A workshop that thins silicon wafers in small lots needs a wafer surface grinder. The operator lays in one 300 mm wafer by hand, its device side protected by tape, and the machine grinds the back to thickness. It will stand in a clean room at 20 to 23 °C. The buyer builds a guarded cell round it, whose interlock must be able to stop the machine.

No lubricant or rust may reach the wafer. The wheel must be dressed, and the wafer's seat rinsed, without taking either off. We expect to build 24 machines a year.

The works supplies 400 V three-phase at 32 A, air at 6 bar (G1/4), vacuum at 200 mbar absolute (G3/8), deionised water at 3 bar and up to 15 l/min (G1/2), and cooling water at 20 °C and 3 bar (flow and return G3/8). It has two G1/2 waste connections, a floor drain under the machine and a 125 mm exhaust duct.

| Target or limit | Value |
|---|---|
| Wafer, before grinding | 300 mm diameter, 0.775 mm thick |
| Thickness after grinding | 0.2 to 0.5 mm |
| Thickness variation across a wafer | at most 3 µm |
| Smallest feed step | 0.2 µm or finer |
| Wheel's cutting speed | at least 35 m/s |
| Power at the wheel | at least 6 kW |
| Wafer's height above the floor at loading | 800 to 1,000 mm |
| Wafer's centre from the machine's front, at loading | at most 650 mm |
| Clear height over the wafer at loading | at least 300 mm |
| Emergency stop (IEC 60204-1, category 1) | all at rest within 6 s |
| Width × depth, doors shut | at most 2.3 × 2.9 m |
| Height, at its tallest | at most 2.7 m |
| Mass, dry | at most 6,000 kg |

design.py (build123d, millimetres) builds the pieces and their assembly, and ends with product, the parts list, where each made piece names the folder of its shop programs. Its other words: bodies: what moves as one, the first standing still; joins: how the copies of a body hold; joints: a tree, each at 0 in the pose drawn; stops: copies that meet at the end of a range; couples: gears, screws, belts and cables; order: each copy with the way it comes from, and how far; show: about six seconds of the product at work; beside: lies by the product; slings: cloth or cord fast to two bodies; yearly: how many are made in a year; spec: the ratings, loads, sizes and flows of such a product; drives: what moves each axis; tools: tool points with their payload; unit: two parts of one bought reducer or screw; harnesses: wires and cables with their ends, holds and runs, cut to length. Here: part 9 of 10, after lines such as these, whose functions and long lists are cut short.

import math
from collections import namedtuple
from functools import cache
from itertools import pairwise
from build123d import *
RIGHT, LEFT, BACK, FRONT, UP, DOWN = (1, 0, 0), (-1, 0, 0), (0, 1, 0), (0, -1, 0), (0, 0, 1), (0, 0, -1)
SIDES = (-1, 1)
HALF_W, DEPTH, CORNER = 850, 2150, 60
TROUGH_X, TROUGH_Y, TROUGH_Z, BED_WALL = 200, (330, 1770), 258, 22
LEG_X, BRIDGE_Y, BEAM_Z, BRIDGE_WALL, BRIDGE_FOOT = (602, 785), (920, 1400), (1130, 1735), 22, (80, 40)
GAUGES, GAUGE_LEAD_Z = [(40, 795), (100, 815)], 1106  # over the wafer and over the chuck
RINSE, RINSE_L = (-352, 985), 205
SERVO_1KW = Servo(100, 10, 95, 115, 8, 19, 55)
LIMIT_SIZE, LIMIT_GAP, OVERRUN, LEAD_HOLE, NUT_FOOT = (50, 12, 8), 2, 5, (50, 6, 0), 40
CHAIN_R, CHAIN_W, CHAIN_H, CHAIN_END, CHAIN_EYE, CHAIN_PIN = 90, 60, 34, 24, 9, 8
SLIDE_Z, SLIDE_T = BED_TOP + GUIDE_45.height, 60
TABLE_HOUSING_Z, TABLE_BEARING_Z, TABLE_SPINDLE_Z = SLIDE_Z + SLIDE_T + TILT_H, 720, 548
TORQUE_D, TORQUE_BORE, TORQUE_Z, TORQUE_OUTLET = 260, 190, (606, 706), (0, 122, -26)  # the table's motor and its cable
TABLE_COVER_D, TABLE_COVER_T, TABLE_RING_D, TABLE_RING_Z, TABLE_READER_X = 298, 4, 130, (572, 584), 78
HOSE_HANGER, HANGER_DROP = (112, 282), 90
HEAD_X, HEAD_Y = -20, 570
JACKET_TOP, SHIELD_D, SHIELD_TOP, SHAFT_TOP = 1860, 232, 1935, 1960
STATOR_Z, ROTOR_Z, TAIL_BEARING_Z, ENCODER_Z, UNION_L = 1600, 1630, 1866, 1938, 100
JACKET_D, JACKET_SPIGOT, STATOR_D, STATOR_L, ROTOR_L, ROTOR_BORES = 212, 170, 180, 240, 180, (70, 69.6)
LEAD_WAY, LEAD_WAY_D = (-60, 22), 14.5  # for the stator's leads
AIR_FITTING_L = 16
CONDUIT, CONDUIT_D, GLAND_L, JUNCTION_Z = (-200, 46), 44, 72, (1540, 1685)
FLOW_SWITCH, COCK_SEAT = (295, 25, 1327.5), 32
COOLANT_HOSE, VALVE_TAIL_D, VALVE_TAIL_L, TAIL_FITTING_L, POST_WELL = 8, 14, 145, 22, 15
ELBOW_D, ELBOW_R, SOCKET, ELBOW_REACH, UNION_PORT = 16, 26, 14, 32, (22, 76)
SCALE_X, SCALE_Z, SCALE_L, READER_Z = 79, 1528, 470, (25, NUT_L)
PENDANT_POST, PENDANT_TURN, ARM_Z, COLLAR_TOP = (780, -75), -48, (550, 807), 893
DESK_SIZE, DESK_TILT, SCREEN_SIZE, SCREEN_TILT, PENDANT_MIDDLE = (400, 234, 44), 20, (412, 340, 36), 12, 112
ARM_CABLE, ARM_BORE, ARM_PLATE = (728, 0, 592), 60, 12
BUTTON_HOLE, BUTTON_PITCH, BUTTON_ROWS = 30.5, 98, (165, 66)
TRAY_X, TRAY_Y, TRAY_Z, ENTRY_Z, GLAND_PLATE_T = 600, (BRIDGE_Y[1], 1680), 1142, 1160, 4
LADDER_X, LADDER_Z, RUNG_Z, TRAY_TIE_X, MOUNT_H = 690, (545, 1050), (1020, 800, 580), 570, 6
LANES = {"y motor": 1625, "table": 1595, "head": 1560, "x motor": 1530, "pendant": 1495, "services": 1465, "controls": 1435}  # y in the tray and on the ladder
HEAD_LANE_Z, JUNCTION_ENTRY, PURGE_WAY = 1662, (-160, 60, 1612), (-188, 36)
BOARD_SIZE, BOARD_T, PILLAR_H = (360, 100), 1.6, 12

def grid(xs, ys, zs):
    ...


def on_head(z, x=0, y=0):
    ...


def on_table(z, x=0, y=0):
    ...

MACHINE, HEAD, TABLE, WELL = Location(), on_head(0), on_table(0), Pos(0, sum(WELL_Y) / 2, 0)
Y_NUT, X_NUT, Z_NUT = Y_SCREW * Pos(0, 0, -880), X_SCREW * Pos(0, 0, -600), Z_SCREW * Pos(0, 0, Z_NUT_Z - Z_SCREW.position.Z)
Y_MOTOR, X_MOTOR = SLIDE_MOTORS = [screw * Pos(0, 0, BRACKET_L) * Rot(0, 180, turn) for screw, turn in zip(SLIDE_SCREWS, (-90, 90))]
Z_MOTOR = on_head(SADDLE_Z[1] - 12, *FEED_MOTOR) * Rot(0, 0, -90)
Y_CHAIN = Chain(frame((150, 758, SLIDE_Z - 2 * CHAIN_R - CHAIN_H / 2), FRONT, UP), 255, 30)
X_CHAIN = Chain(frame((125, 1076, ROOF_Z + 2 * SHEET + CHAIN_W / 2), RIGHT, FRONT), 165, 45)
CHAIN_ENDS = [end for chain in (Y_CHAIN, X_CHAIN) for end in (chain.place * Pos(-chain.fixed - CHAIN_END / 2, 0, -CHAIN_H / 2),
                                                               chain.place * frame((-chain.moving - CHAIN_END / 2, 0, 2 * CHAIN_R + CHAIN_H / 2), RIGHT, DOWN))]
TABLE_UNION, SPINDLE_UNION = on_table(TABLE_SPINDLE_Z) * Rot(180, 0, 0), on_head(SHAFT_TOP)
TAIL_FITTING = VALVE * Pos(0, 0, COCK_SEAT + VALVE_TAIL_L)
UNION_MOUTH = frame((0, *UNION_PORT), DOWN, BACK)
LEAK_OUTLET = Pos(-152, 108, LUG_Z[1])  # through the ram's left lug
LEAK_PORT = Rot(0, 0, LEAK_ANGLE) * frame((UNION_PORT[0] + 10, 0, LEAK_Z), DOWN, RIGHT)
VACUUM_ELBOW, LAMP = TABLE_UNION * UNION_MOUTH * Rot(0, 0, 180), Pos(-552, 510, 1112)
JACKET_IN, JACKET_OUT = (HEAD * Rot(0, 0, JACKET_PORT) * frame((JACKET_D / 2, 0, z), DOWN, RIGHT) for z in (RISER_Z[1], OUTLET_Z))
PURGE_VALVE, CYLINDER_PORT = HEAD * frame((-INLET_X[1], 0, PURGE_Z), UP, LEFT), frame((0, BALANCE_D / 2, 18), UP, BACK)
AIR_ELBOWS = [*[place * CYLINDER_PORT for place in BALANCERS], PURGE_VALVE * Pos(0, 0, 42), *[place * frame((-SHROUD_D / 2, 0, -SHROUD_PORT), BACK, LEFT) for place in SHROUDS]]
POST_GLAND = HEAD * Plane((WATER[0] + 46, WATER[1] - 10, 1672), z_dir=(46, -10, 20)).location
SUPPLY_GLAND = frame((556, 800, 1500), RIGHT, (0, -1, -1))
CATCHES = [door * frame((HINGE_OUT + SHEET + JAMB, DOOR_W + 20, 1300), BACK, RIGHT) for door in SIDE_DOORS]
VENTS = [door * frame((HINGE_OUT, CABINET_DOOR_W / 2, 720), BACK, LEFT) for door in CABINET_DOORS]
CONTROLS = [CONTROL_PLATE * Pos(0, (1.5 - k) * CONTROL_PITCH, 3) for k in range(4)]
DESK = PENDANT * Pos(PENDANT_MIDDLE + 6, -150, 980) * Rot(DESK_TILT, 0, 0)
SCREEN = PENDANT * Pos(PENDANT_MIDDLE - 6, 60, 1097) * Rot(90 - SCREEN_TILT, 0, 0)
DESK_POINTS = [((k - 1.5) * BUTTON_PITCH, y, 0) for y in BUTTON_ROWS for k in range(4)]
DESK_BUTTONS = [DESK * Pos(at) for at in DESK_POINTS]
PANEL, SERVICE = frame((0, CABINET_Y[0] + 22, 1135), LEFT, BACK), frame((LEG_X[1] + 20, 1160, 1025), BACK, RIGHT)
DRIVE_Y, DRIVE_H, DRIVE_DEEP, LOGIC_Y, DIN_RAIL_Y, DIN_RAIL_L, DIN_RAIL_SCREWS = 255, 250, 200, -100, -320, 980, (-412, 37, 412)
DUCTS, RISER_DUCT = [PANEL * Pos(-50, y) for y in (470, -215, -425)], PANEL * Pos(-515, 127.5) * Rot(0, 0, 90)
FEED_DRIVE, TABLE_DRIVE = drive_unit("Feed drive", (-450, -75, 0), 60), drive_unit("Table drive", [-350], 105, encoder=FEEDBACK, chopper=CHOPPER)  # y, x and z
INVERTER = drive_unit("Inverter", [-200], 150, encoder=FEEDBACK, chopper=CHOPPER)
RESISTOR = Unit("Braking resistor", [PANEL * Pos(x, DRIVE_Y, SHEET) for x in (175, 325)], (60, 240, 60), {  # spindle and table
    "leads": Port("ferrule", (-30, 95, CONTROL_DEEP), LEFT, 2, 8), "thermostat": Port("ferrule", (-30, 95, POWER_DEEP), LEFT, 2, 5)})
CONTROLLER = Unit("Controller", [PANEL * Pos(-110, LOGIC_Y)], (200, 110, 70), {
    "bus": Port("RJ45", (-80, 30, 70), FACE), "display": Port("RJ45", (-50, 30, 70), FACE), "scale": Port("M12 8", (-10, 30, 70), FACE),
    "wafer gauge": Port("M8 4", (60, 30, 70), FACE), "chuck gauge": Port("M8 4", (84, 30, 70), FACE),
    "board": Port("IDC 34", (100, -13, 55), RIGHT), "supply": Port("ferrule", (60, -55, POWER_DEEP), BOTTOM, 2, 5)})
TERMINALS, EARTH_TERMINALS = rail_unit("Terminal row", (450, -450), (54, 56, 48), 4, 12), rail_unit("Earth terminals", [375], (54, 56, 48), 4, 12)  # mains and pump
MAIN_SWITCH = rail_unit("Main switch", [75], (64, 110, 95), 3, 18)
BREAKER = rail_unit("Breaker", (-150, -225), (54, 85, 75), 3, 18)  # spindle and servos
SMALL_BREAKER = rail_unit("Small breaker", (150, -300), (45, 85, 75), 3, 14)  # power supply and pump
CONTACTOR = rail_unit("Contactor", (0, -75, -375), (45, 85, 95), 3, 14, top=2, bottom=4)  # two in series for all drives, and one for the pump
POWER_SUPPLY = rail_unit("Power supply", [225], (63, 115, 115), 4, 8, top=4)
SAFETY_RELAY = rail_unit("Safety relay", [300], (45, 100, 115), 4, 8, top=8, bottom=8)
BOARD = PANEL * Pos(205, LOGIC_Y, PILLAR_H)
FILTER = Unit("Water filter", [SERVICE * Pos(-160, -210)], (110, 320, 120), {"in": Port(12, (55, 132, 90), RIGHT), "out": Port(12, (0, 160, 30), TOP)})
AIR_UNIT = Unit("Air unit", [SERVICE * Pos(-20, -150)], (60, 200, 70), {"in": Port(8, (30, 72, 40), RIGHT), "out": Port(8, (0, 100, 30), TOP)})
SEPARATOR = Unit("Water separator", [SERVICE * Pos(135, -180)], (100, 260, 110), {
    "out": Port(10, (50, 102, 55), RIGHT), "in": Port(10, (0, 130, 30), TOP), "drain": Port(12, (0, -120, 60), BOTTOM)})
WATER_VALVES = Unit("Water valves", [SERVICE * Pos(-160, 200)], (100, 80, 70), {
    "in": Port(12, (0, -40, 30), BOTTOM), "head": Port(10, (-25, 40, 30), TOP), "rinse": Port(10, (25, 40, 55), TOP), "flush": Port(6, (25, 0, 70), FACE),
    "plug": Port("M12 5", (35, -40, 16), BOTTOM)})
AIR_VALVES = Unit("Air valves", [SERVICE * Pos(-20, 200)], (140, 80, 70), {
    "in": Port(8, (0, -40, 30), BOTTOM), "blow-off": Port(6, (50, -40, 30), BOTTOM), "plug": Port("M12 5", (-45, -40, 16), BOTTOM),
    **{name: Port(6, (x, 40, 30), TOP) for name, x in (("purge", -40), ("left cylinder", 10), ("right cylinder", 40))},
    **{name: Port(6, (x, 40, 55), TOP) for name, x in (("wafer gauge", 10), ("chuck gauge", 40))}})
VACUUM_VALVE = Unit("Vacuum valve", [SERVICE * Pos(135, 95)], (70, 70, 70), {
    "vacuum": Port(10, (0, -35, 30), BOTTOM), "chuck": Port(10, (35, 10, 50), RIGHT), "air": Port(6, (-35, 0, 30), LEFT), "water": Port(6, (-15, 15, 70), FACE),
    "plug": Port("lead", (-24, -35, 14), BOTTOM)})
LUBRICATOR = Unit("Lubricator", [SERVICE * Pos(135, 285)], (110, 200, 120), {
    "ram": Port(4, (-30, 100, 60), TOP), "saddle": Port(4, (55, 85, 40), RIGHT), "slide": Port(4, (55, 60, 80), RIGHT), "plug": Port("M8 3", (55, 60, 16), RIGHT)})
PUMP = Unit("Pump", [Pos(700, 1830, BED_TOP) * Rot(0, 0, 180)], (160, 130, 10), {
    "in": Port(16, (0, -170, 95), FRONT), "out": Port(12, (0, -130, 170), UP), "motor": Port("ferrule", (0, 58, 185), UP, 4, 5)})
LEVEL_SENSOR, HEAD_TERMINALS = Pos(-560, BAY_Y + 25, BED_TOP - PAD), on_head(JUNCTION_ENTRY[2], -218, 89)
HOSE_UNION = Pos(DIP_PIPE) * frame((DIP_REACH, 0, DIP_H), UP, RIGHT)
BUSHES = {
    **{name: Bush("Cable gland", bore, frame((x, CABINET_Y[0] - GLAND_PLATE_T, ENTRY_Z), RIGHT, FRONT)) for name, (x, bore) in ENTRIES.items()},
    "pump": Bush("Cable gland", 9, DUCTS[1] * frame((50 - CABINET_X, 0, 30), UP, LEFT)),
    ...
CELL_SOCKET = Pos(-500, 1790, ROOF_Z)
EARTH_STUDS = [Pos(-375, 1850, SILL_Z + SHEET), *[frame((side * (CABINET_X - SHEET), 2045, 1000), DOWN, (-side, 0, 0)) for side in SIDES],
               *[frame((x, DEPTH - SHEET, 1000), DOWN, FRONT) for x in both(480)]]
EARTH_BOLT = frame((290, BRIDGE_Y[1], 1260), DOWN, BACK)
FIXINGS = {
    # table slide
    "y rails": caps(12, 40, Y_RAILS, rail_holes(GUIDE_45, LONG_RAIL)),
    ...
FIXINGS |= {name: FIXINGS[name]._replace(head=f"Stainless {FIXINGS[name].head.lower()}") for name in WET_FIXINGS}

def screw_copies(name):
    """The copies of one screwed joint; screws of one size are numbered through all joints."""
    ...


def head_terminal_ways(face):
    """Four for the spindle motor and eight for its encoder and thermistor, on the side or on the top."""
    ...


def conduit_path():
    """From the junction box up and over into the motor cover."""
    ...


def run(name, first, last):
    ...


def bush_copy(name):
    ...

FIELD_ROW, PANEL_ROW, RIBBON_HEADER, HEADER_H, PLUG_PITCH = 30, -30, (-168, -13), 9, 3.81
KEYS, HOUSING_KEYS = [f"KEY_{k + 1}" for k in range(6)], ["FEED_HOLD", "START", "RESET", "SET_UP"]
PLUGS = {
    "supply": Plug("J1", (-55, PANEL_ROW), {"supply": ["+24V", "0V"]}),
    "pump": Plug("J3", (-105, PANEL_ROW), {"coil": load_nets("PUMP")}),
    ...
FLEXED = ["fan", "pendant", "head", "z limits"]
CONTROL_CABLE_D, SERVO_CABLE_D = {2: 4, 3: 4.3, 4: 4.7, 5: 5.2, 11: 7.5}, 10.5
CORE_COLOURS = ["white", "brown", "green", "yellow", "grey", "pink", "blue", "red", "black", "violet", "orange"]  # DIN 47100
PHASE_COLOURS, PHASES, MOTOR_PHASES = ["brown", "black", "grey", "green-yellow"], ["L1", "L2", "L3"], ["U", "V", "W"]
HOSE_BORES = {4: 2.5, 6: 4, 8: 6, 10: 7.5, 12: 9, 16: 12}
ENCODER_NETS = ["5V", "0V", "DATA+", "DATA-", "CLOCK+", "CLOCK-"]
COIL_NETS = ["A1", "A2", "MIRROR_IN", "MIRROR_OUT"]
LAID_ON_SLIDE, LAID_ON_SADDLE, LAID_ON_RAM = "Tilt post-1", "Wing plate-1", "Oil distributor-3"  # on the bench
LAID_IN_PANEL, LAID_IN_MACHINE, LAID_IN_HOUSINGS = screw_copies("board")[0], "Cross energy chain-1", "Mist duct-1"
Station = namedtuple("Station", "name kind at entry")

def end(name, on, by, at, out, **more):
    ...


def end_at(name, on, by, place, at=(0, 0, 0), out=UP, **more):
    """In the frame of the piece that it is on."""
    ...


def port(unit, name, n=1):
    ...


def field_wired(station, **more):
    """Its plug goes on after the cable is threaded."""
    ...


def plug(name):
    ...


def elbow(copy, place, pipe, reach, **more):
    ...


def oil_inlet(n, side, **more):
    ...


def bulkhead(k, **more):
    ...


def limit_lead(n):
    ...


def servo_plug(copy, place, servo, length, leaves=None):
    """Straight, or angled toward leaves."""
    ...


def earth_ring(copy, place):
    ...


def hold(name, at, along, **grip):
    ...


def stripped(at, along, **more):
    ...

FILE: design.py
def tied(name, *bundles, **more):
    """The ties on one row of mounts, for bundles of these sizes; the last size holds for the rest."""
    return [hold(f"{name} {k + 1}", (place * Pos(0, 0, MOUNT_H + bundles[min(k, len(bundles) - 1)] / 2 + 0.3)).position, Plane(place).x_dir, tie=copy, **more)
            for k, (copy, place) in enumerate(zip(screw_copies(name), FIXINGS[name].places))]


def gland(name):
    kind, _, place = BUSHES[name]
    return hold(f"{name} entry", (place * Pos(0, 0, -2 if kind == "Grommet" else 8)).position, Plane(place).z_dir, by=bush_copy(name))


def chain_clamp(n):
    return hold(f"Chain clamp-{n}", (CHAIN_ENDS[n - 1] * Pos(0, 0, CHAIN_H / 2)).position, Plane(CHAIN_ENDS[n - 1]).x_dir, by=f"Chain clamp-{n}")


def on_tray(lane, bundle, side=1):
    return hold("tray", (side * TRAY_TIE_X, LANES[lane], TRAY_Z + bundle / 2 + 0.3), (side, 0, 0), tie="Cable tray-1")


def on_ladder(lane, *bundles):
    return [hold(f"ladder {k + 1}", (LADDER_X + bundle / 2 + 0.3, LANES[lane], z), DOWN, tie="Cable ladder-1") for k, (z, bundle) in enumerate(zip(RUNG_Z, bundles))]


def beside(station, x=None, y=None, z=None):
    """The station's place, with these coordinates changed."""
    return Vector([own if new is None else new for own, new in zip(station.at, (x, y, z))])


def jog(a, b):
    """The corners between two upright holds that stand to one side of each other."""
    return [beside(near, z=(2 * near.at.Z + far.at.Z) / 3) for near, far in ((a, b), (b, a))]


def within(place, *points):
    return [(place * Pos(at)).position for at in points]


def led(*via, **how):
    """A run: stations, and between them the corners of its way, or a length and points on its curve."""
    return {"via": via, **how}


def over_tray(entry, tie, high=0):
    """Signal cables cross over the motor cables, so much higher."""
    corner = beside(entry, y=tie.at.Y, z=ENTRY_Z + high)
    return led(entry, *([beside(entry, y=TRAY_Y[1] - 15), corner, (tie.at.X - 130, corner.Y, corner.Z), beside(tie, x=tie.at.X - 40)] if high else [corner]), tie,
               **{"in": "Cable tray-1"})


def out_of_cabinet(source, entry):
    """Down from a drive, or in a U from a plug that faces the doors."""
    y = source.at.Y if source.at.Z > ENTRY_Z else source.at.Y + 50
    return led(source, *([] if source.at.Z > ENTRY_Z else [beside(source, y=y)]), beside(entry, y=y), entry)


def down_ladder(tie, rungs, **how):
    return led(tie, beside(tie, x=rungs[0].at.X), *rungs, **how)


def free_run(first, corners, last):
    """The length of a springy cable that rounds these corners, and its points abreast of them."""
    if not corners:
        return [round(1.003 * (last - first).length)]
    knots = [first, *[(a + b) / 2 for a, b in pairwise(corners)], last]
    bends = list(zip(knots, corners, knots[1:]))
    length = sum(2 * (b - a).length + (corner - a).length + (b - corner).length for a, corner, b in bends) / 3
    return [math.ceil(1.005 * length), *[list((a + corner * 2 + b) / 4) for a, corner, b in bends]]


def harness(name, after, runs, wires=(), cables=()):
    found = {"name": name, "after": after, "ends": {}, "holds": {}, "runs": [], "wires": list(wires), "cables": list(cables)}
    for way in runs:
        stops, via = [k for k, item in enumerate(way["via"]) if isinstance(item, Station)], [way["via"][0].name]
        for i, k in pairwise(stops):
            first, *between, last = way["via"][i:k + 1]
            if "in" in way or "dressed" in way or any(isinstance(item, int) for item in between):
                via += [item if isinstance(item, int) else list(item) for item in between]
            else:
                via += free_run(first.at, [Vector(corner) for corner in between], last.at)
            via.append(last.name)
            for station in (first, last):
                found[station.kind][station.name] = station.entry
        found["runs"].append({**way, "via": via})
    return {key: value for key, value in found.items() if value}


def named(prefix, nets):
    return [f"{prefix}_{net}" for net in nets]


def singles(a, b, nets, size, amps, first=(1, 1)):
    return [[net, f"{a.name}.{first[0] + k}", f"{b.name}.{first[1] + k}", size, amps] for k, net in enumerate(nets)]


def earth_wire(a, b, mm2, pins=(1, 1)):
    return [["PE", f"{a.name}.{pins[0]}", f"{b.name}.{pins[1]}", f"{mm2} mm2 green-yellow"]]


def cores(nets, amps, colours=CORE_COLOURS, first=(1, 1)):
    return [[net, str(first[0] + k), str(first[1] + k), colour, 0 if net == "PE" else amps] for k, (net, colour) in enumerate(zip(nets, colours))]


def cable(kind, d, a, b, its_cores=None, **more):
    return {"kind": kind, "d": d, "from": a.name, "to": b.name, **({"cores": its_cores} if its_cores else {}), **more}


def power_cores(prefix, phases, amps):
    return cores([*named(prefix, phases), "PE"], amps, PHASE_COLOURS)


def servo_cable(axis, drive, servo, amps, brake=False):
    feedback = cores(named(axis, ["DATA+", "DATA-"]), 0.1, ["white 0.25 mm2", "blue 0.25 mm2"], (5, 5))
    braking = cores(named(axis, ["BRAKE+", "BRAKE-"]), 0.8, ["red 0.5 mm2", "violet 0.5 mm2"], (7, 7))
    return cable("4x1.5 screened robot cable", SERVO_CABLE_D, drive, servo, power_cores(axis, MOTOR_PHASES, amps) + feedback + braking * brake)


def board_cables(name, *targets):
    """One for each circuit of the plug, in turn."""
    found, pin = [], 1
    for nets, target in zip(PLUGS[name].circuits.values(), targets):
        found.append(cable(f"{len(nets)}x0.25 {'robot ' * (name in FLEXED)}cable", CONTROL_CABLE_D[len(nets)], plug(name), target,
                           cores(nets, 0.5 if "24V_LOADS" in nets else 0.05, first=(pin, 1))))
        pin += len(nets)
    return found


def hose(d, a, b):
    """The thinnest are the grease lines, of hard polyamide."""
    return cable(f"black {'PA' if d == min(HOSE_BORES) else 'PU'} hose {d}x{HOSE_BORES[d]}", d, a, b)


def hose_line(name, after, d, *via):
    return harness(name, after, [led(*via)], cables=[hose(d, via[0], via[-1])])


def to_duct(station, z):
    """The corners from a terminal to a duct's height; one that faces sideways is led round its heat shield."""
    if abs(station.entry.get("out", UP)[0]) > 0.5:
        return [beside(station, x=station.at.X + 37), beside(station, x=station.at.X + 37, z=z)]
    return [beside(station, z=z)]


def in_duct(n, lane, a, b):
    """Along a wiring duct, so far above its middle."""
    z = DUCTS[n - 1].position.Z + lane
    return led(a, *to_duct(a, z), *to_duct(b, z)[::-1], b, **{"in": f"Wiring duct-{n}"})


def linked(name, duct, lane, ends, nets, size, amps):
    """From terminal to terminal."""
    return harness(name, LAID_IN_PANEL, [in_duct(duct, lane, a, b) for a, b in pairwise(ends)], [wire for a, b in pairwise(ends) for wire in singles(a, b, nets, size, amps)])


def switchgear_wiring():
    heavy, light, control = "10 mm2 black", "1.5 mm2 black", "0.75 mm2 blue"
    supply, board, controller = port(POWER_SUPPLY, "top control"), plug("supply"), port(CONTROLLER, "supply")
    relay, coils = port(SAFETY_RELAY, "bottom control"), [port(CONTACTOR, "bottom control", n) for n in (1, 2)]
    return [
        linked("Incoming mains", 2, -16, [port(TERMINALS, "top"), port(MAIN_SWITCH, "top")], named("MAINS", PHASES), heavy, 26),
        linked("Switched mains", 3, 0, [port(CONTACTOR, "bottom"), port(MAIN_SWITCH, "bottom"), port(SMALL_BREAKER, "bottom")], named("SWITCHED", PHASES), heavy, 26),
        linked("Contactor link", 2, -8, [port(CONTACTOR, "top", n) for n in (1, 2)], named("LINK", PHASES), heavy, 25),
        linked("Drive bus", 3, 0, [port(CONTACTOR, "bottom", 2), port(BREAKER, "bottom"), port(BREAKER, "bottom", 2), port(SMALL_BREAKER, "bottom", 2)], named("BUS", PHASES),
               heavy, 25),
        linked("Pump feed", 2, -16, [port(SMALL_BREAKER, "top", 2), port(CONTACTOR, "top", 3)], named("PUMP", PHASES), light, 1),
        linked("Pump output", 3, 10, [port(CONTACTOR, "bottom", 3), port(TERMINALS, "bottom", 2)], named("PUMP", MOTOR_PHASES), light, 1),
        linked("Pump coil", 2, -14, [plug("pump"), port(CONTACTOR, "top control", 3)], PLUGS["pump"].circuits["coil"], control, 0.2),
        *[linked(f"{axis} braking", 1, lane, [port(drive, "chopper"), port(RESISTOR, "leads", n)], named(axis.upper(), ["DC+", "CHOPPER"]), "2.5 mm2 black silicone", 3)
          for n, axis, drive, lane in ((1, "Spindle", INVERTER, -18), (2, "Table", TABLE_DRIVE, -10))],
        linked("Safety circuit", 2, 14, [plug("safety"), port(SAFETY_RELAY, "top control")], PLUGS["safety"].circuits["relay"], control, 1.5),
        harness("Control supply", LAID_IN_PANEL, [in_duct(2, 4, supply, board), in_duct(2, -4, supply, controller)],
                singles(supply, board, ["+24V", "0V"], "1.5 mm2 blue", 4) + singles(supply, controller, ["+24V", "0V"], "1.5 mm2 blue", 3, (3, 1))),
        harness("Contactor coils", LAID_IN_PANEL, [in_duct(3, -10 * k, relay, coil) for k, coil in enumerate(coils)],
                singles(relay, coils[0], named("K1", COIL_NETS[1:]), control, 0.2, (2, 2)) + singles(relay, coils[1], named("K2", COIL_NETS), control, 0.2, (5, 1))),
    ]


def drive_feeds():
    """Mains, earth and safe torque off, up the riser and from drive to drive; the first contactor's coil is fed through both resistors' thermostats."""
    low, high = tied("riser corners", 15)
    earth, supply, relay = port(EARTH_TERMINALS, "top"), port(POWER_SUPPLY, "top"), port(SAFETY_RELAY, "top")
    spindle, servos, small = port(BREAKER, "top"), port(BREAKER, "top", 2), port(SMALL_BREAKER, "top")
    drives = [(FEED_DRIVE, 1), (TABLE_DRIVE, 1), (INVERTER, 1), (FEED_DRIVE, 2), (FEED_DRIVE, 3)]
    inverter, mains = port(INVERTER, "mains"), [port(unit, "mains", n) for unit, n in drives if unit is not INVERTER]
    control = [port(unit, "control", n) for unit, n in drives]
    coil, thermostats = port(CONTACTOR, "top control"), [port(RESISTOR, "thermostat", n) for n in (1, 2)]
    runs = [*[in_duct(2, lane, source, low) for source, lane in ((servos, -4), (spindle, 6), (relay, 15), (earth, 22), (coil, 20))],
            in_duct(2, 4, earth, supply), in_duct(2, 4, supply, small), led(low, high, **{"in": "Riser duct-1"}), in_duct(1, 18, high, inverter),
            *[in_duct(1, lane, a, b) for ends, lane in ((mains, -4), (control, 8)) for a, b in pairwise([high, *ends])], *[in_duct(1, -14, high, end) for end in thermostats]]
    wires = [*singles(spindle, inverter, named("SPINDLE", PHASES), "4 mm2 black", 13), *earth_wire(earth, inverter, 4, (1, 4)),
             *[wire for a, b in pairwise([servos, *mains]) for wire in singles(a, b, named("SERVO", PHASES), "4 mm2 black", 12)],
             *earth_wire(earth, mains[0], 4, (2, 4)), *[wire for a, b in pairwise(mains) for wire in earth_wire(a, b, 4, (4, 4))],
             *[wire for a, b in pairwise([relay, *control]) for wire in singles(a, b, ["24V_SAFETY", "0V", "TORQUE_ON"], "0.75 mm2 blue", 1)],
             *[wire for a, b, net, pins in zip([relay, *thermostats], [*thermostats, coil], named("K1", ["FEED", "LINK", "A1"]), ((4, 1), (2, 1), (2, 1)))
               for wire in singles(a, b, [net], "0.75 mm2 blue silicone", 0.2, pins)],
             *singles(small, supply, named("SUPPLY", PHASES), "1.5 mm2 black", 0.6), *earth_wire(earth, supply, 1.5, (3, 4))]
    return harness("Drive feeds", LAID_IN_PANEL, runs, wires)


def drive_bus():
    units = [(FEED_DRIVE, 1), (TABLE_DRIVE, 1), (INVERTER, 1), (FEED_DRIVE, 2), (FEED_DRIVE, 3)]
    sources, reach = [port(CONTROLLER, "bus"), *[port(unit, "bus out", n) for unit, n in units]], PANEL.position.Y + DRIVE_DEEP + 80
    return [harness(f"Drive bus {k + 1}", LAID_IN_PANEL, [led(a, beside(a, y=reach), beside(b, y=reach), b)], cables=[cable("Cat6", 5, a, b)])
            for k, (a, b) in enumerate(zip(sources, [port(unit, "bus in", n) for unit, n in units]))]


def controller_ribbon():
    header = Station("board", "ends", (BOARD * Pos(*RIBBON_HEADER, BOARD_T + HEADER_H)).position, {"board": "Interface board-1", "ref": "J2", "exit": list(RIGHT)})
    socket = port(CONTROLLER, "board")
    socket.entry["exit"] = list(FRONT)
    return harness("Controller ribbon", LAID_IN_PANEL, [led(header, RIBBON_L, socket)], cables=[{"kind": "ribbon 34-way", "from": header.name, "to": socket.name}])


def mains_and_earth():
    band, floor, terminals = gland("rear band"), gland("cabinet floor"), port(TERMINALS, "bottom")
    works = Station("works", "ends", beside(band, y=DEPTH + 60), {"by": "open", "at": list(beside(band, y=DEPTH + 60)), "out": list(FRONT)})
    mains = led(works, band, beside(band, y=2060), beside(band, y=1960, z=422), beside(floor, z=422), floor, beside(floor, z=630), beside(terminals, z=690), terminals)
    bar, stud, entry, bolt = port(EARTH_TERMINALS, "bottom"), earth_ring("Earth stud-1", EARTH_STUDS[0]), gland("earth"), earth_ring("Earth bolt-1", EARTH_BOLT)
    lead, pump, motor = port(TERMINALS, "top", 2), gland("pump"), port(PUMP, "motor")
    straps = [[earth_ring(f"Earth stud-{n}", EARTH_STUDS[n - 1]) for n in (k + 2, k + 4)] for k in range(2)]
    low, face = DUCTS[2].position.Z - 20, PANEL.position.Y + 125
    return [
        harness("Mains", LAID_IN_MACHINE, [mains], cables=[cable("4x10 cable", 19, works, terminals, power_cores("MAINS", PHASES, 26))]),
        harness("Earth bonds", LAID_IN_MACHINE, [
            led(bar, beside(bar, z=600), (stud.at.X + 50, bar.at.Y + 30, 560), beside(stud, x=stud.at.X + 50), stud, dressed=True),
            led(bar, beside(bar, z=low), (entry.at.X, bar.at.Y, low), beside(entry, y=face, z=low), beside(entry, y=face), entry, **{"in": "Wiring duct-3"}),
            led(entry, beside(entry, y=1660), beside(entry, y=1620, z=1205), beside(bolt, z=1205), bolt, dressed=True)], earth_wire(bar, stud, 10) + earth_wire(bar, bolt, 6, (2, 1))),
        *[harness(f"Door strap {k + 1}", None, [led(wall, 300, (wall.at + door.at) / 2 - (0, 0, 110), door)], earth_wire(wall, door, 4)) for k, (wall, door) in enumerate(straps)],
        harness("Pump motor", LAID_IN_MACHINE, [led(lead, beside(lead, z=pump.at.Z), pump, beside(pump, x=motor.at.X), motor)],
                cables=[cable("4x1.5 cable", 8.5, lead, motor, power_cores("PUMP", MOTOR_PHASES, 1))]),
    ]


def cabinet_leads():
    fan, cell = end_at("fan", "Filter fan-1", "lead", VENTS[0], (0, -88, -40), FRONT), end_at("socket", "Cell socket-1", "lead", CELL_SOCKET, (0, 0, -14), DOWN)
    (wall,), (door,), (low, high) = tied("fan lead", 4), tied("fan lead on door", 4), tied("cell lead", 4.7)
    return [
        harness("Cabinet fan", None, [led(plug("fan"), beside(plug("fan"), y=1900), beside(wall, z=960), wall, 300, (wall.at + door.at) / 2 - (0, 0, 110), door,
                                          beside(door, z=950), beside(fan, z=950), fan)], cables=board_cables("fan", fan)),
        harness("Cell guard", LAID_IN_MACHINE, [led(plug("cell"), beside(plug("cell"), y=1810), beside(low, z=1010), low, high, beside(high, z=1540), beside(cell, y=1830, z=1600),
                                                    beside(cell, y=1830, z=1700), beside(cell, z=1715), cell)], cables=board_cables("cell", cell)),
    ]


def y_motor_cable():
    drive, entry, servo = port(FEED_DRIVE, "motor"), gland("y motor"), servo_plug("Slide motor case-1", Y_MOTOR, SERVO_1KW, 150)
    tray, rungs, deck = on_tray("y motor", SERVO_CABLE_D), on_ladder("y motor", *[SERVO_CABLE_D] * 3), tied("y motor on deck", SERVO_CABLE_D)
    runs = [out_of_cabinet(drive, entry), led(entry, beside(entry, y=tray.at.Y), tray), down_ladder(tray, rungs),
            led(rungs[2], beside(rungs[2], z=deck[0].at.Z), beside(deck[0], x=540), *deck, servo)]
    return harness("Y motor", LAID_IN_MACHINE, runs, cables=[servo_cable("Y", drive, servo, 2.4)])


def x_motor_cable():
    drive, entry, servo = port(FEED_DRIVE, "motor", 2), gland("x motor"), servo_plug("Slide motor case-2", X_MOTOR, SERVO_1KW, 150, RIGHT)
    tray, lane = on_tray("x motor", SERVO_CABLE_D), tied("x motor lane", SERVO_CABLE_D)
    runs = [out_of_cabinet(drive, entry), over_tray(entry, tray),
            led(tray, beside(tray, x=760), beside(lane[0], y=tray.at.Y), *lane, beside(lane[1], y=960), beside(lane[1], y=865), beside(servo, x=700, y=865), beside(servo, x=640),
                servo)]
    return harness("X motor", LAID_IN_MACHINE, runs, cables=[servo_cable("X", drive, servo, 2.4)])


def table_harness():
    """Motor cable, vacuum and oil through the table's chain; the Y limits' leads go along as far as the trough."""
    drive, counter, entry = port(TABLE_DRIVE, "motor"), field_wired(port(TABLE_DRIVE, "encoder"), keyed="label"), gland("table motor")
    stator, (top,) = end_at("stator", "Table stator-1", "lead", on_table(TORQUE_Z[0]), TORQUE_OUTLET, BACK), tied("on the slide", 15, after="@table spindle")
    reader = end_at("encoder", "Table encoder head-1", "lead", on_table(TABLE_HOUSING_Z - TABLE_COVER_T), (TABLE_READER_X, 18, -10), BACK)
    valve, union = port(VACUUM_VALVE, "chuck"), elbow("Vacuum elbow-1", VACUUM_ELBOW, 10, 18)
    oiler, inlet, signals, front, rear = port(LUBRICATOR, "slide"), oil_inlet(1, 1), gland("y limits"), limit_lead(1), limit_lead(2)
    tray, rungs, deck, trough = on_tray("table", 16), on_ladder("table", 16, 21, 21), tied("table on deck", 21), tied("trough", 21)
    leads, under, fixed_end, moving_end = tied("y limit leads", 8.6, 4.3), tied("under the slide", 14), chain_clamp(1), chain_clamp(2)
    hanger = hold("hanger", on_table(SLIDE_Z - HANGER_DROP, HOSE_HANGER[0] - 7.3, HOSE_HANGER[1]).position, FRONT, tie="Hose hanger-1")
    runs = [out_of_cabinet(drive, entry), out_of_cabinet(counter, entry), over_tray(entry, tray),
            out_of_cabinet(plug("y limits"), signals), over_tray(signals, tray, 20), down_ladder(tray, rungs, cover="ties"),
            *[led(source, beside(source, x=780, y=rungs[1].at.Y), beside(rungs[1], z=930), rungs[1]) for source in (valve, oiler)],
            led(rungs[2], beside(rungs[2], z=deck[0].at.Z), beside(deck[0], x=540), *deck, beside(deck[1], x=130), beside(trough[0], y=1570), *trough, fixed_end, cover="ties"),
            led(fixed_end, chain_length(Y_CHAIN), moving_end, chain=True),
            led(moving_end, beside(moving_end, y=900), beside(moving_end, y=1030), beside(top, y=1030), beside(top, y=900), top),
            *[led(top, beside(top, y=800), beside(lead, y=730), lead) for lead in (stator, reader)],
            led(moving_end, beside(moving_end, y=895), beside(hanger, y=895), hanger, beside(hanger, y=795), beside(under[0], y=750), *under),
            led(under[1], beside(under[1], y=560), beside(union, x=70, z=395), beside(union, z=395), union), led(under[1], beside(under[1], y=580), beside(inlet, x=185), inlet),
            led(trough[1], beside(trough[1], y=1160), beside(leads[0], y=1150), leads[0], beside(leads[0], y=1040), beside(leads[1], y=970), *leads[1:]),
            led(leads[0], beside(leads[0], y=rear.at.Y), beside(rear, x=-60, z=TROUGH_Z + 8), beside(rear, x=-92, z=320), beside(rear, x=-92), rear, dressed=True),
            led(leads[2], beside(leads[2], y=front.at.Y), beside(front, x=leads[2].at.X), front, dressed=True)]
    thermistor = cores(named("TABLE", ["THERMISTOR+", "THERMISTOR-"]), 0.01, ["white 0.25 mm2", "blue 0.25 mm2"], (5, 5))
    return harness("Table", LAID_IN_MACHINE, runs, cables=[
        cable("4x1.5 screened robot cable", SERVO_CABLE_D, drive, stator, power_cores("TABLE", MOTOR_PHASES, 7.5) + thermistor),
        cable("6x0.14 screened robot cable", 4.5, counter, reader, cores(named("TABLE", ENCODER_NETS), 0.1)),
        hose(10, valve, union), hose(4, oiler, inlet), *board_cables("y limits", front, rear)])


def chain_length(chain):
    return round(chain.fixed + chain.moving + CHAIN_END + math.pi * CHAIN_R)


def saddle_harness():
    """Up behind the bridge, through the roof and the cross chain, and down the saddle's back; the rinse water and the gauges' air go along behind the bridge."""
    drive, entry, servo = port(FEED_DRIVE, "motor", 3), gland("z motor"), servo_plug("Feed motor case-1", Z_MOTOR, SERVO_1KW, 195, DOWN)
    air, (left, right) = [port(AIR_VALVES, f"{side} cylinder") for side in ("left", "right")], [elbow(f"Air elbow-{n}", AIR_ELBOWS[n - 1], 6, 14) for n in (1, 2)]
    oiler, inlet, signals, low, high = port(LUBRICATOR, "saddle"), oil_inlet(2, 1), gland("z limits"), limit_lead(5), limit_lead(6)
    water, rinse = port(WATER_VALVES, "rinse"), end("rinse", "Rinse fitting-1", "fitting", (*RINSE, BEAM_Z[0] + 40), UP)
    purge, shrouds = [port(AIR_VALVES, f"{name} gauge") for name in ("wafer", "chuck")], [elbow(f"Air elbow-{n}", AIR_ELBOWS[n - 1], 6, 14) for n in (4, 5)]
    under = gland("gauge air")
    hoses, (onward,), lane, (roof,) = tied("hose lane", 19.5), tied("rinse lane", 10), tied("saddle lane", 15, 18.5), tied("over the roof", 18.5)
    down, across, leads, (aside,), (flank,) = (tied(*row, after=LAID_ON_SADDLE) for row in (
        ("down the saddle", 18.5, 8.3), ("across the saddle", 16.5), ("z limit leads", 4.3), ("left cylinder's air", 6), ("beside the saddle", 6)))
    fixed_end, moving_end = chain_clamp(3), chain_clamp(4)
    runs = [out_of_cabinet(drive, entry), out_of_cabinet(plug("z limits"), signals),
            *[led(source, beside(source, y=1620), beside(lane[0], z=1230), lane[0]) for source in (entry, signals)],
            *[led(source, beside(source, z=1470), (source.at.X, 1460, 1470), beside(hoses[0], x=720), hoses[0]) for source in (*air, *purge, water)],
            led(oiler, beside(oiler, y=1440), beside(hoses[0], x=720), hoses[0]), led(*hoses, beside(hoses[1], x=0), lane[1], cover="ties"),
            led(hoses[1], beside(hoses[1], x=80), (0, 1470, onward.at.Z), beside(onward, x=-120), onward, beside(onward, x=-400), (-456, 1470, 1290), beside(rinse, z=1290), rinse),
            led(hoses[1], beside(hoses[1], x=130), (95, 1490, 1390), (120, 1470, 1290), (100, 1340, 1290), beside(under, z=1290), under),
            *[led(under, beside(under, z=shroud.at.Z), beside(shroud, y=930), shroud) for shroud in shrouds],
            led(*lane, gland("roof"), beside(gland("roof"), z=1850), beside(roof, x=0), roof, beside(roof, x=-190), beside(fixed_end, x=-190), fixed_end, cover="ties"),
            led(fixed_end, chain_length(X_CHAIN), moving_end, chain=True),
            led(moving_end, beside(moving_end, x=20), beside(down[0], x=-25, z=moving_end.at.Z), beside(down[0], z=moving_end.at.Z), down[0], cover="ties"),
            led(down[0], *jog(*down[:2]), *down[1:3], *jog(*down[2:]), down[3]),
            led(down[0], beside(down[0], z=1640), beside(across[0], x=-40), *across), led(across[1], beside(across[1], x=220), beside(servo, z=across[1].at.Z - 10), servo),
            led(across[1], beside(across[1], x=right.at.X), beside(right, z=across[1].at.Z), right),
            led(down[0], beside(down[0], z=aside.at.Z), aside, beside(aside, x=flank.at.X - 12), beside(flank, z=1640), flank, *jog(flank, left), left),
            led(down[3], beside(down[3], z=1410), (70, 858, 1390), beside(inlet, x=70), inlet),
            led(down[3], *jog(down[3], leads[0]), leads[0]), led(down[0], beside(down[0], z=1650), beside(leads[1], z=1650), leads[1]),
            *[led(tie, beside(tie, y=tie.at.Y + 8, z=sensor.at.Z + LEAD_HOLE[1]), beside(sensor, x=tie.at.X, z=sensor.at.Z + LEAD_HOLE[1]), sensor)
              for tie, sensor in zip(leads, (low, high))]]
    return harness("Saddle", LAID_IN_MACHINE, runs, cables=[servo_cable("Z", drive, servo, 2.4, True), hose(6, air[0], left), hose(6, air[1], right), hose(4, oiler, inlet),
                                                            hose(10, water, rinse), *[hose(6, *ends) for ends in zip(purge, shrouds)], *board_cables("z limits", low, high)])


def head_terminals(face):
    ways = within(HEAD_TERMINALS, *head_terminal_ways(face))
    return end_at("terminals", "Head terminals-1", "ferrule", HEAD_TERMINALS, (14, -29, 0) if face == RIGHT else (0, -29, 20), face,
                  pins={str(k + 1): list(at) for k, at in enumerate(ways)})

def head_harness():
    """Round the bridge's right end and through the conduit to the water post; from there on behind the motor to the junction box."""
    power, encoder, terminals = port(INVERTER, "motor"), field_wired(port(INVERTER, "encoder")), head_terminals(RIGHT)
    counter, reader = field_wired(port(CONTROLLER, "scale")), end_at("reader", "Scale reader-1", "lead", Z_NUT, (-76, 43, READER_Z[0]), DOWN)
    water, union = port(WATER_VALVES, "head"), end_at("union", "Pipe fitting-2", "fitting", SPINDLE_UNION * UNION_MOUTH, (0, 0, SOCKET), after="@upper cover")
    cock, outlet = end_at("cock", "Tail fitting-1", "fitting", TAIL_FITTING, (0, 0, TAIL_FITTING_L), after="@cock"), elbow("Return elbow-1", JACKET_OUT, COOLANT_HOSE, 16, after="@stator")
    chiller, (jamb,), cover = [bulkhead(k, after=LAID_IN_HOUSINGS) for k in (4, 5)], tied("coolant hoses", 16, after=LAID_IN_HOUSINGS), gland("wheel water")
    air, purge = port(AIR_VALVES, "purge"), elbow("Air elbow-3", AIR_ELBOWS[2], 6, 14, after="Air elbow-3")
    coil = end_at("coil", "Purge valve-1", "ferrule", PURGE_VALVE, (46, 0, 26), RIGHT, after="Air elbow-3")
    oiler, inlet, flow = port(LUBRICATOR, "ram"), oil_inlet(3, -1, after=LAID_ON_RAM), end_at("flow switch", "Flow switch-1", "ferrule", HEAD, FLOW_SWITCH, BACK)
    spindle, scale, signals, box, valve_box = (gland(name) for name in ("spindle", "scale", "head", "junction box", "valve box"))
    fixed_end, moving_end = (hold(f"Conduit gland-{n}", (place * Pos(0, 0, GLAND_L - 20)).position, Plane(place).z_dir, by=f"Conduit gland-{n}")
                             for n, place in ((3, SUPPLY_GLAND), (2, POST_GLAND)))
    tray, lane, (post,), (bracket,) = on_tray("head", 17), tied("head lane", 22, 27), tied("behind the post", 25), tied("flow switch lead", 4.3)
    slot, ram, (oil_tie,) = within(HEAD, (160, 49, HEAD_LANE_Z)), tied("down the ram", 8.5, after=LAID_ON_RAM), tied("ram oil", 4, after=LAID_ON_RAM)
    runs = [out_of_cabinet(power, spindle), out_of_cabinet(encoder, spindle), over_tray(spindle, tray),
            out_of_cabinet(counter, scale), over_tray(scale, tray, 16), out_of_cabinet(plug("head"), signals), over_tray(signals, tray, 24),
            led(tray, beside(tray, x=800), beside(lane[0], y=tray.at.Y), *lane, beside(lane[1], y=835), *within(SUPPLY_GLAND, (0, 0, -62)), fixed_end, cover="ties"),
            *[led(source, beside(source, z=1500), beside(lane[1], x=812, y=1110), lane[1]) for source in (water, air, oiler)],
            *[led(socket, beside(socket, y=2000), beside(jamb, y=1850), jamb) for socket in chiller], led(jamb, beside(jamb, y=1600), beside(lane[0], y=1450), lane[0]),
            led(fixed_end, CONDUIT_L, *CONDUIT_LOOP, moving_end, cover="conduit 36"),
            led(moving_end, beside(cock, z=1652), cock), led(moving_end, *within(POST_GLAND, (0, 0, -35)), beside(post, x=240), post),
            led(post, *slot, *within(HEAD, (104, 62, HEAD_LANE_Z + 6)), beside(outlet, z=1740), outlet),
            led(post, *slot, *within(HEAD, (118, 70, HEAD_LANE_Z + 4), (72, 122, 1690)), beside(cover, z=1760), cover), led(cover, beside(cover, z=1920), beside(cover, z=union.at.Z), union),
            led(post, *slot, *within(HEAD, (118, 66, HEAD_LANE_Z), (72, 128, HEAD_LANE_Z), (-70, 132, 1640), (-118, 60, JUNCTION_ENTRY[2])), box, cover="ties"), led(box, terminals),
            led(box, beside(box, x=valve_box.at.X - 6), beside(valve_box, z=1570), valve_box),
            *[led(valve_box, beside(valve_box, z=1450), beside(target, z=1400), target) for target in (coil, purge)],
            led(post, beside(post, x=143), beside(post, x=143, z=1600), beside(bracket, z=1540), bracket),
            led(bracket, beside(bracket, z=1400), beside(flow, x=230, y=622), beside(flow, y=622), flow),
            led(post, *slot, *within(HEAD, (115, 72, HEAD_LANE_Z), *grid(92, 116, (HEAD_LANE_Z, 1590))), *ram),
            led(ram[1], beside(ram[1], z=1352), beside(reader, z=1352), reader),
            led(ram[1], beside(ram[1], z=1375), beside(oil_tie, z=1355), oil_tie, beside(inlet, x=oil_tie.at.X), inlet)]
    feedback = cores([*named("SPINDLE", ENCODER_NETS), "THERMISTOR+", "THERMISTOR-"], 0.1, first=(1, 5))
    return harness("Head", LAID_IN_MACHINE, runs, cables=[
        cable("4x2.5 screened robot cable", 10.1, power, terminals, power_cores("SPINDLE", MOTOR_PHASES, 15)), cable("8x0.25 screened robot cable", 6.8, encoder, terminals, feedback),
        cable("6x0.14 screened robot cable", 4.5, counter, reader, cores(named("SCALE", ENCODER_NETS), 0.1)), *board_cables("head", coil, flow),
        hose(10, water, union), hose(COOLANT_HOSE, chiller[0], cock), hose(COOLANT_HOSE, outlet, chiller[1]), hose(6, air, purge), hose(4, oiler, inlet)])


def spindle_leads():
    """Up through the gland in the end shield, and down the motor conduit to the junction box."""
    stator = end_at("stator", "Spindle stator-1", "lead", HEAD, (*LEAD_WAY, STATOR_Z + STATOR_L))
    encoder, terminals = end_at("encoder", "Encoder head-1", "lead", on_head(SHIELD_TOP), (-18, -50, 9), LEFT), head_terminals(UP)
    path = conduit_path()
    bore = within(on_head(JUNCTION_Z[1] + 20, *CONDUIT), *[path @ (1 - k / 12) for k in range(13)])
    above = beside(terminals, z=terminals.at.Z + 14)
    wires = [*singles(stator, terminals, named("SPINDLE", MOTOR_PHASES), "2.5 mm2 black silicone", 15), *earth_wire(stator, terminals, 2.5, (4, 4)),
             *singles(stator, terminals, ["THERMISTOR+", "THERMISTOR-"], "0.25 mm2 white PTFE", 0.01, (5, 11))]
    ways = [[stator, *within(HEAD, (*LEAD_WAY, SHIELD_TOP + 42), *grid(-36, CONDUIT[1], (2018, bore[0].Z))), *bore, above],
            [encoder, beside(encoder, x=HEAD_X - 62), *within(HEAD, (-52, -50, 2000), *grid(-34, (-45, CONDUIT[1]), bore[0].Z)), *bore[1:-1], bore[-1] + (-9, 4, -22), above + (-7, -5, 0)]]
    power, feedback = ([led(*way, terminals, **{"in": "Motor conduit-1"})] for way in ways)
    return [harness("Spindle leads", "Motor conduit-1", power, wires),
            harness("Spindle encoder", "Motor conduit-1", feedback,
                    cables=[cable("6x0.14 screened cable", 4.5, encoder, terminals, cores(named("SPINDLE", ENCODER_NETS), 0.1, first=(1, 5)))])]


def leak_hose():
    """From the water union down behind the motor, to drip into the basin where the operator sees it."""
    union, cover, ties = end_at("union", "Union body-2", "fitting", SPINDLE_UNION * LEAK_PORT), gland("leak hose"), tied("leak hose", 6, after=LAID_ON_RAM)
    outlet = end_at("outlet", "Air fitting-3", "fitting", HEAD * LEAK_OUTLET, (0, 0, AIR_FITTING_L), after=LAID_ON_RAM)
    return hose_line("Leak hose", "@upper cover", 6, union, beside(cover, z=union.at.Z), cover, beside(cover, z=1790), *within(HEAD, (-122, 114, 1700), (-122, 110, 1610)),
                     beside(ties[0], z=1570), *ties, *jog(ties[1], outlet), outlet)


def bridge_leads():
    """In at the core holes, and out through the bridge's face and underside."""
    entry, face, ties, limits = gland("x limits"), gland("bridge face"), tied("x limit leads", 4.3), [limit_lead(n) for n in (3, 4)]
    fork = hold("fork", beside(face, y=face.at.Y - 10), FRONT)
    x_runs = [out_of_cabinet(plug("x limits"), entry), led(entry, beside(entry, y=1630), (face.at.X, 1480, 1230), (face.at.X, 1200, 1200), beside(face, y=1050), face),
              led(face, fork), *[led(fork, beside(fork, y=fork.at.Y - 22), beside(tie, x=(tie.at.X + face.at.X) / 2), tie, beside(tie, x=limit.at.X), limit, dressed=True)
                                 for tie, limit in zip(ties, limits)]]
    entry, under = gland("gauges"), gland("wet room")
    fork = hold("fork", beside(under, z=under.at.Z - 22), DOWN)
    sockets = [field_wired(port(CONTROLLER, f"{name} gauge"), keyed="label") for name in ("wafer", "chuck")]
    heads = [end(f"Gauge head-{k + 1}", f"Gauge head-{k + 1}", "lead", (x, y + 15, GAUGE_LEAD_Z), BACK) for k, (x, y) in enumerate(GAUGES)]
    gauge_runs = [*[out_of_cabinet(socket, entry) for socket in sockets], led(entry, beside(entry, y=1630), (150, 1480, 1230), (150, 1300, 1220), beside(under, z=1240), under, fork),
                  *[led(fork, beside(fork, z=1050), beside(head, y=920, z=1050), beside(head, y=900), head) for head in heads]]
    gauge_cables = [cable("4x0.25 screened cable", 5, socket, head, cores(named(f"GAUGE_{k + 1}", ["24V", "DATA+", "0V", "DATA-"]), 0.1))
                    for k, (socket, head) in enumerate(zip(sockets, heads))]
    return [harness("X limits", LAID_IN_MACHINE, x_runs, cables=board_cables("x limits", *limits)), harness("Gauges", LAID_IN_MACHINE, gauge_runs, cables=gauge_cables)]


def services_harness():
    entry, tray, lane = gland("services"), on_tray("services", 11), tied("service lane", 10, 9.5)
    water, air, vacuum, oil = (port(unit, "plug") for unit in (WATER_VALVES, AIR_VALVES, VACUUM_VALVE, LUBRICATOR))
    runs = [{**out_of_cabinet(plug("services"), entry), "cover": "ties"}, over_tray(entry, tray), led(tray, beside(tray, x=lane[0].at.X), beside(lane[0], y=tray.at.Y), *lane),
            led(tray, beside(tray, x=oil.at.X), beside(oil, y=tray.at.Y), oil),
            *[led(tie, beside(target, z=tie.at.Z), target) for tie, target in ((lane[0], vacuum), (lane[1], air), (lane[1], water))]]
    return harness("Services", LAID_IN_MACHINE, runs, cables=board_cables("services", water, air, vacuum, oil))


def catch_lead(n):
    """Downward on the left door, upward on the right."""
    return end_at("interlock", f"Door catch-{n}", "lead", CATCHES[n - 1], (-5, 30 * SIDES[n - 1], 6), (0, SIDES[n - 1], 0))


def left_harness():
    entry, tray, lane, leg, deck = gland("left side"), on_tray("table", 9, -1), tied("left lane", 8.3), tied("left leg", 4.3), tied("level on deck", 4.3)
    (wall,), (jamb,), grommet, door = tied("lamp lead", 4), tied("on the jamb", 4.7), gland("lamp"), catch_lead(1)
    lamp = end_at("lamp", "Work lamp-1", "ferrule", LAMP, (-22, 0, 0), LEFT, after="Work lamp-1")
    level = end_at("level", "Level sensor-1", "lead", LEVEL_SENSOR, (0, 12, 18), BACK)
    runs = [out_of_cabinet(plug("left side"), entry), over_tray(entry, tray), led(tray, beside(tray, x=lane[0].at.X), *lane),
            led(tray, beside(tray, x=-630), beside(jamb, z=tray.at.Z), jamb, door),
            led(lane[1], beside(lane[1], y=860), beside(wall, y=820), wall, beside(wall, y=620), beside(grommet, x=-650), grommet, lamp),
            led(lane[1], beside(lane[1], y=895), beside(leg[0], z=1100), *leg, beside(leg[1], z=520), beside(deck[0], y=820, z=480), beside(deck[0], y=790), *deck,
                beside(deck[1], y=440), beside(level, y=400), level)]
    return harness("Left side", LAID_IN_HOUSINGS, runs, cables=board_cables("left side", lamp, level, door))


def switch_wires(strip_end, switches, nets):
    """The supply goes from switch to switch, and each has a core back."""
    return [*[wire for a, b in pairwise([strip_end, *switches]) for wire in singles(a, b, ["24V_SENSORS"], "0.25 mm2 white", 0.05)],
            *[wire for k, (switch, net) in enumerate(zip(switches, nets)) for wire in singles(strip_end, switch, [net], f"0.25 mm2 {CORE_COLOURS[k + 1]}", 0.01, (k + 2, 2))]]


def controls_harness():
    entry, tray, lane, (panel_tie,), door = gland("controls"), on_tray("controls", 10), tied("controls lane", 10), tied("behind the controls", 5.2), catch_lead(2)
    jacket, fork = stripped(panel_tie.at - (0, 0, 25), DOWN), hold("fork", panel_tie.at - (0, 0, 50), DOWN)
    switches = [end_at(copy, copy, "ferrule", place, (-13, 0, -23), LEFT, row=list(UP), pitch=5) for copy, place in zip([*run("Switch body", 1, 3), "Key switch body-1"], CONTROLS)]
    runs = [out_of_cabinet(plug("controls"), entry), over_tray(entry, tray),
            led(tray, beside(tray, x=720), (760, 1500, lane[0].at.Z), beside(lane[0], y=1440), *lane, beside(lane[1], y=800), beside(panel_tie, z=1700), panel_tie),
            led(lane[1], beside(lane[1], y=860), beside(door, x=900, z=1520), beside(door, z=1420), door), led(panel_tie, jacket, fork, dressed=True),
            *[led(fork, beside(switch, x=fork.at.X), switch, dressed=True) for switch in switches]]
    return harness("Housing controls", LAID_IN_HOUSINGS, runs, switch_wires(jacket, switches, HOUSING_KEYS), board_cables("controls", jacket, door))


def pendant_harness():
    """Along the bed, up the arm and through the swivel, where it takes the swing as twist."""
    link, display = field_wired(port(CONTROLLER, "display")), field_wired(end_at("display", "Display case-1", "RJ45", SCREEN, (6, 60, -24), FRONT))
    entry, link_entry, tray, rungs = gland("pendant"), gland("display"), on_tray("pendant", 12), on_ladder("pendant", 12, 12, 12)
    lane, deck, (console,) = tied("pendant lane", 12), tied("pendant on deck", 12), tied("in the console", 12)
    along, (strip_at, fork_at) = Plane(DESK).x_dir, [console.at + Plane(DESK).x_dir * ahead for ahead in (30, 53)]
    jacket, fork = stripped(strip_at, along, body="pendant"), hold("fork", fork_at, along)
    names = [*run("Switch body", 4, 6), "Stop switch body-1", *run("Switch body", 7, 9), "Stop switch body-2"]
    inward = [math.copysign(1, sum(BUTTON_ROWS) / 2 - y) for _, y, _ in DESK_POINTS]
    switches = [end_at(copy, copy, "ferrule", place, (0, 13 * way, -23), (0, way, 0), row=list(along), pitch=4) for copy, place, way in zip(names, DESK_BUTTONS, inward)]
    into_arm = Vector(PENDANT_POST[0] - ARM_CABLE[0], PENDANT_POST[1]).normalized()
    runs = [out_of_cabinet(plug("pendant"), entry), over_tray(entry, tray), out_of_cabinet(link, link_entry), over_tray(link_entry, tray, 12), down_ladder(tray, rungs),
            led(rungs[2], beside(rungs[2], z=lane[0].at.Z), beside(lane[0], y=1470), *lane, beside(lane[1], y=800), beside(deck[0], y=770), *deck),
            led(deck[1], PENDANT_CABLE_L, (690, 180, 500), *[Vector(ARM_CABLE) + into_arm * s for s in (-50, 0, 55)], *grid(*PENDANT_POST, (650, 900)),
                *within(DESK, (-110, 138, -42)), console),
            led(console, *within(DESK, (-6, 130, -30), (-6, 200, -28), (-6, DESK_SIZE[1] + 8, -28)), *within(SCREEN, (6, 0, -26)), display), led(console, jacket),
            led(jacket, fork, dressed=True),
            *[led(fork, *within(DESK, (12, 130, -31), (12, 112, -16), (x, 112, -20)), switch, dressed=True) for switch, (x, _, _) in zip(switches, DESK_POINTS)]]
    stops = [wire for k, channel in enumerate("AB") for a, b, net, pins in (
        (jacket, switches[3], "1", (8 + 2 * k, 1 + 2 * k)), (switches[3], switches[7], "_LINK", (2 + 2 * k, 1 + 2 * k)), (jacket, switches[7], "2", (9 + 2 * k, 2 + 2 * k)))
        for wire in singles(a, b, [f"STOP_{channel}{net}"], f"0.25 mm2 {CORE_COLOURS[pins[0] - 1]}", 0.05, pins)]
    return harness("Pendant", screw_copies("in the console")[0], runs, switch_wires(jacket, switches[:3] + switches[4:7], KEYS) + stops,
                   [*board_cables("pendant", jacket), cable("Cat6 robot cable", 4.5, link, display, amps=1)])


def service_hoses():
    sockets = [bulkhead(k) for k in range(4)]
    water, air, vacuum, sill = port(FILTER, "in"), port(AIR_UNIT, "in"), port(SEPARATOR, "out"), tied("sill", 22)
    supplies = [*[led(socket, beside(socket, y=2020), beside(sill[0], y=1960), sill[0]) for socket in sockets[1:]], led(*sill),
                *[led(sill[1], beside(tie, z=sill[1].at.Z + 20), tie, beside(tie, z=750), beside(unit, y=unit.at.Y + reach, z=860), beside(unit, y=unit.at.Y + reach), unit)
                  for unit, tie, reach in zip((water, air, vacuum), tied("supply hoses", 12, 8, 10), (55, 42, 60))]]
    tank, inlet, outlet, suction = end_at("tank", "Hose union-1", "fitting", HOSE_UNION, (0, 0, 8)), port(PUMP, "in"), port(PUMP, "out"), tied("suction", 16)
    blow_off, chuck_air = port(AIR_VALVES, "blow-off"), port(VACUUM_VALVE, "air")
    flush, release, bowl, (drain,) = port(WATER_VALVES, "flush"), port(VACUUM_VALVE, "water"), port(SEPARATOR, "drain"), tied("separator drain", 12)
    return [
        hose_line("Suction hose", "@drawer", 16, tank, SUCTION_LOOP_L, (480, 230, 432), (610, 330, 432), *suction, beside(suction[-1], y=2100), beside(inlet, y=2100), inlet),
        hose_line("Pump hose", LAID_IN_HOUSINGS, 12, outlet, beside(outlet, z=sockets[0].at.Z), sockets[0]),
        harness("Supply hoses", LAID_IN_HOUSINGS, supplies, cables=[hose(d, socket, unit) for d, socket, unit in zip((12, 8, 10), sockets[1:], (water, air, vacuum))]),
        hose_line("Filtered water", LAID_IN_MACHINE, 12, port(FILTER, "out"), port(WATER_VALVES, "in")),
        hose_line("Regulated air", LAID_IN_MACHINE, 8, port(AIR_UNIT, "out"), port(AIR_VALVES, "in")),
        hose_line("Vacuum link", LAID_IN_MACHINE, 10, port(VACUUM_VALVE, "vacuum"), port(SEPARATOR, "in")),
        hose_line("Blow-off air", LAID_IN_MACHINE, 6, blow_off, beside(blow_off, z=chuck_air.at.Z), chuck_air),
        hose_line("Back-flush water", LAID_IN_MACHINE, 6, flush, beside(flush, x=925), beside(release, x=925), release),
        hose_line("Separator drain", LAID_IN_HOUSINGS, 12, bowl, beside(bowl, z=590), beside(drain, y=1390), drain, beside(drain, y=1980), beside(bulkhead(6), y=2050), bulkhead(6)),
    ]
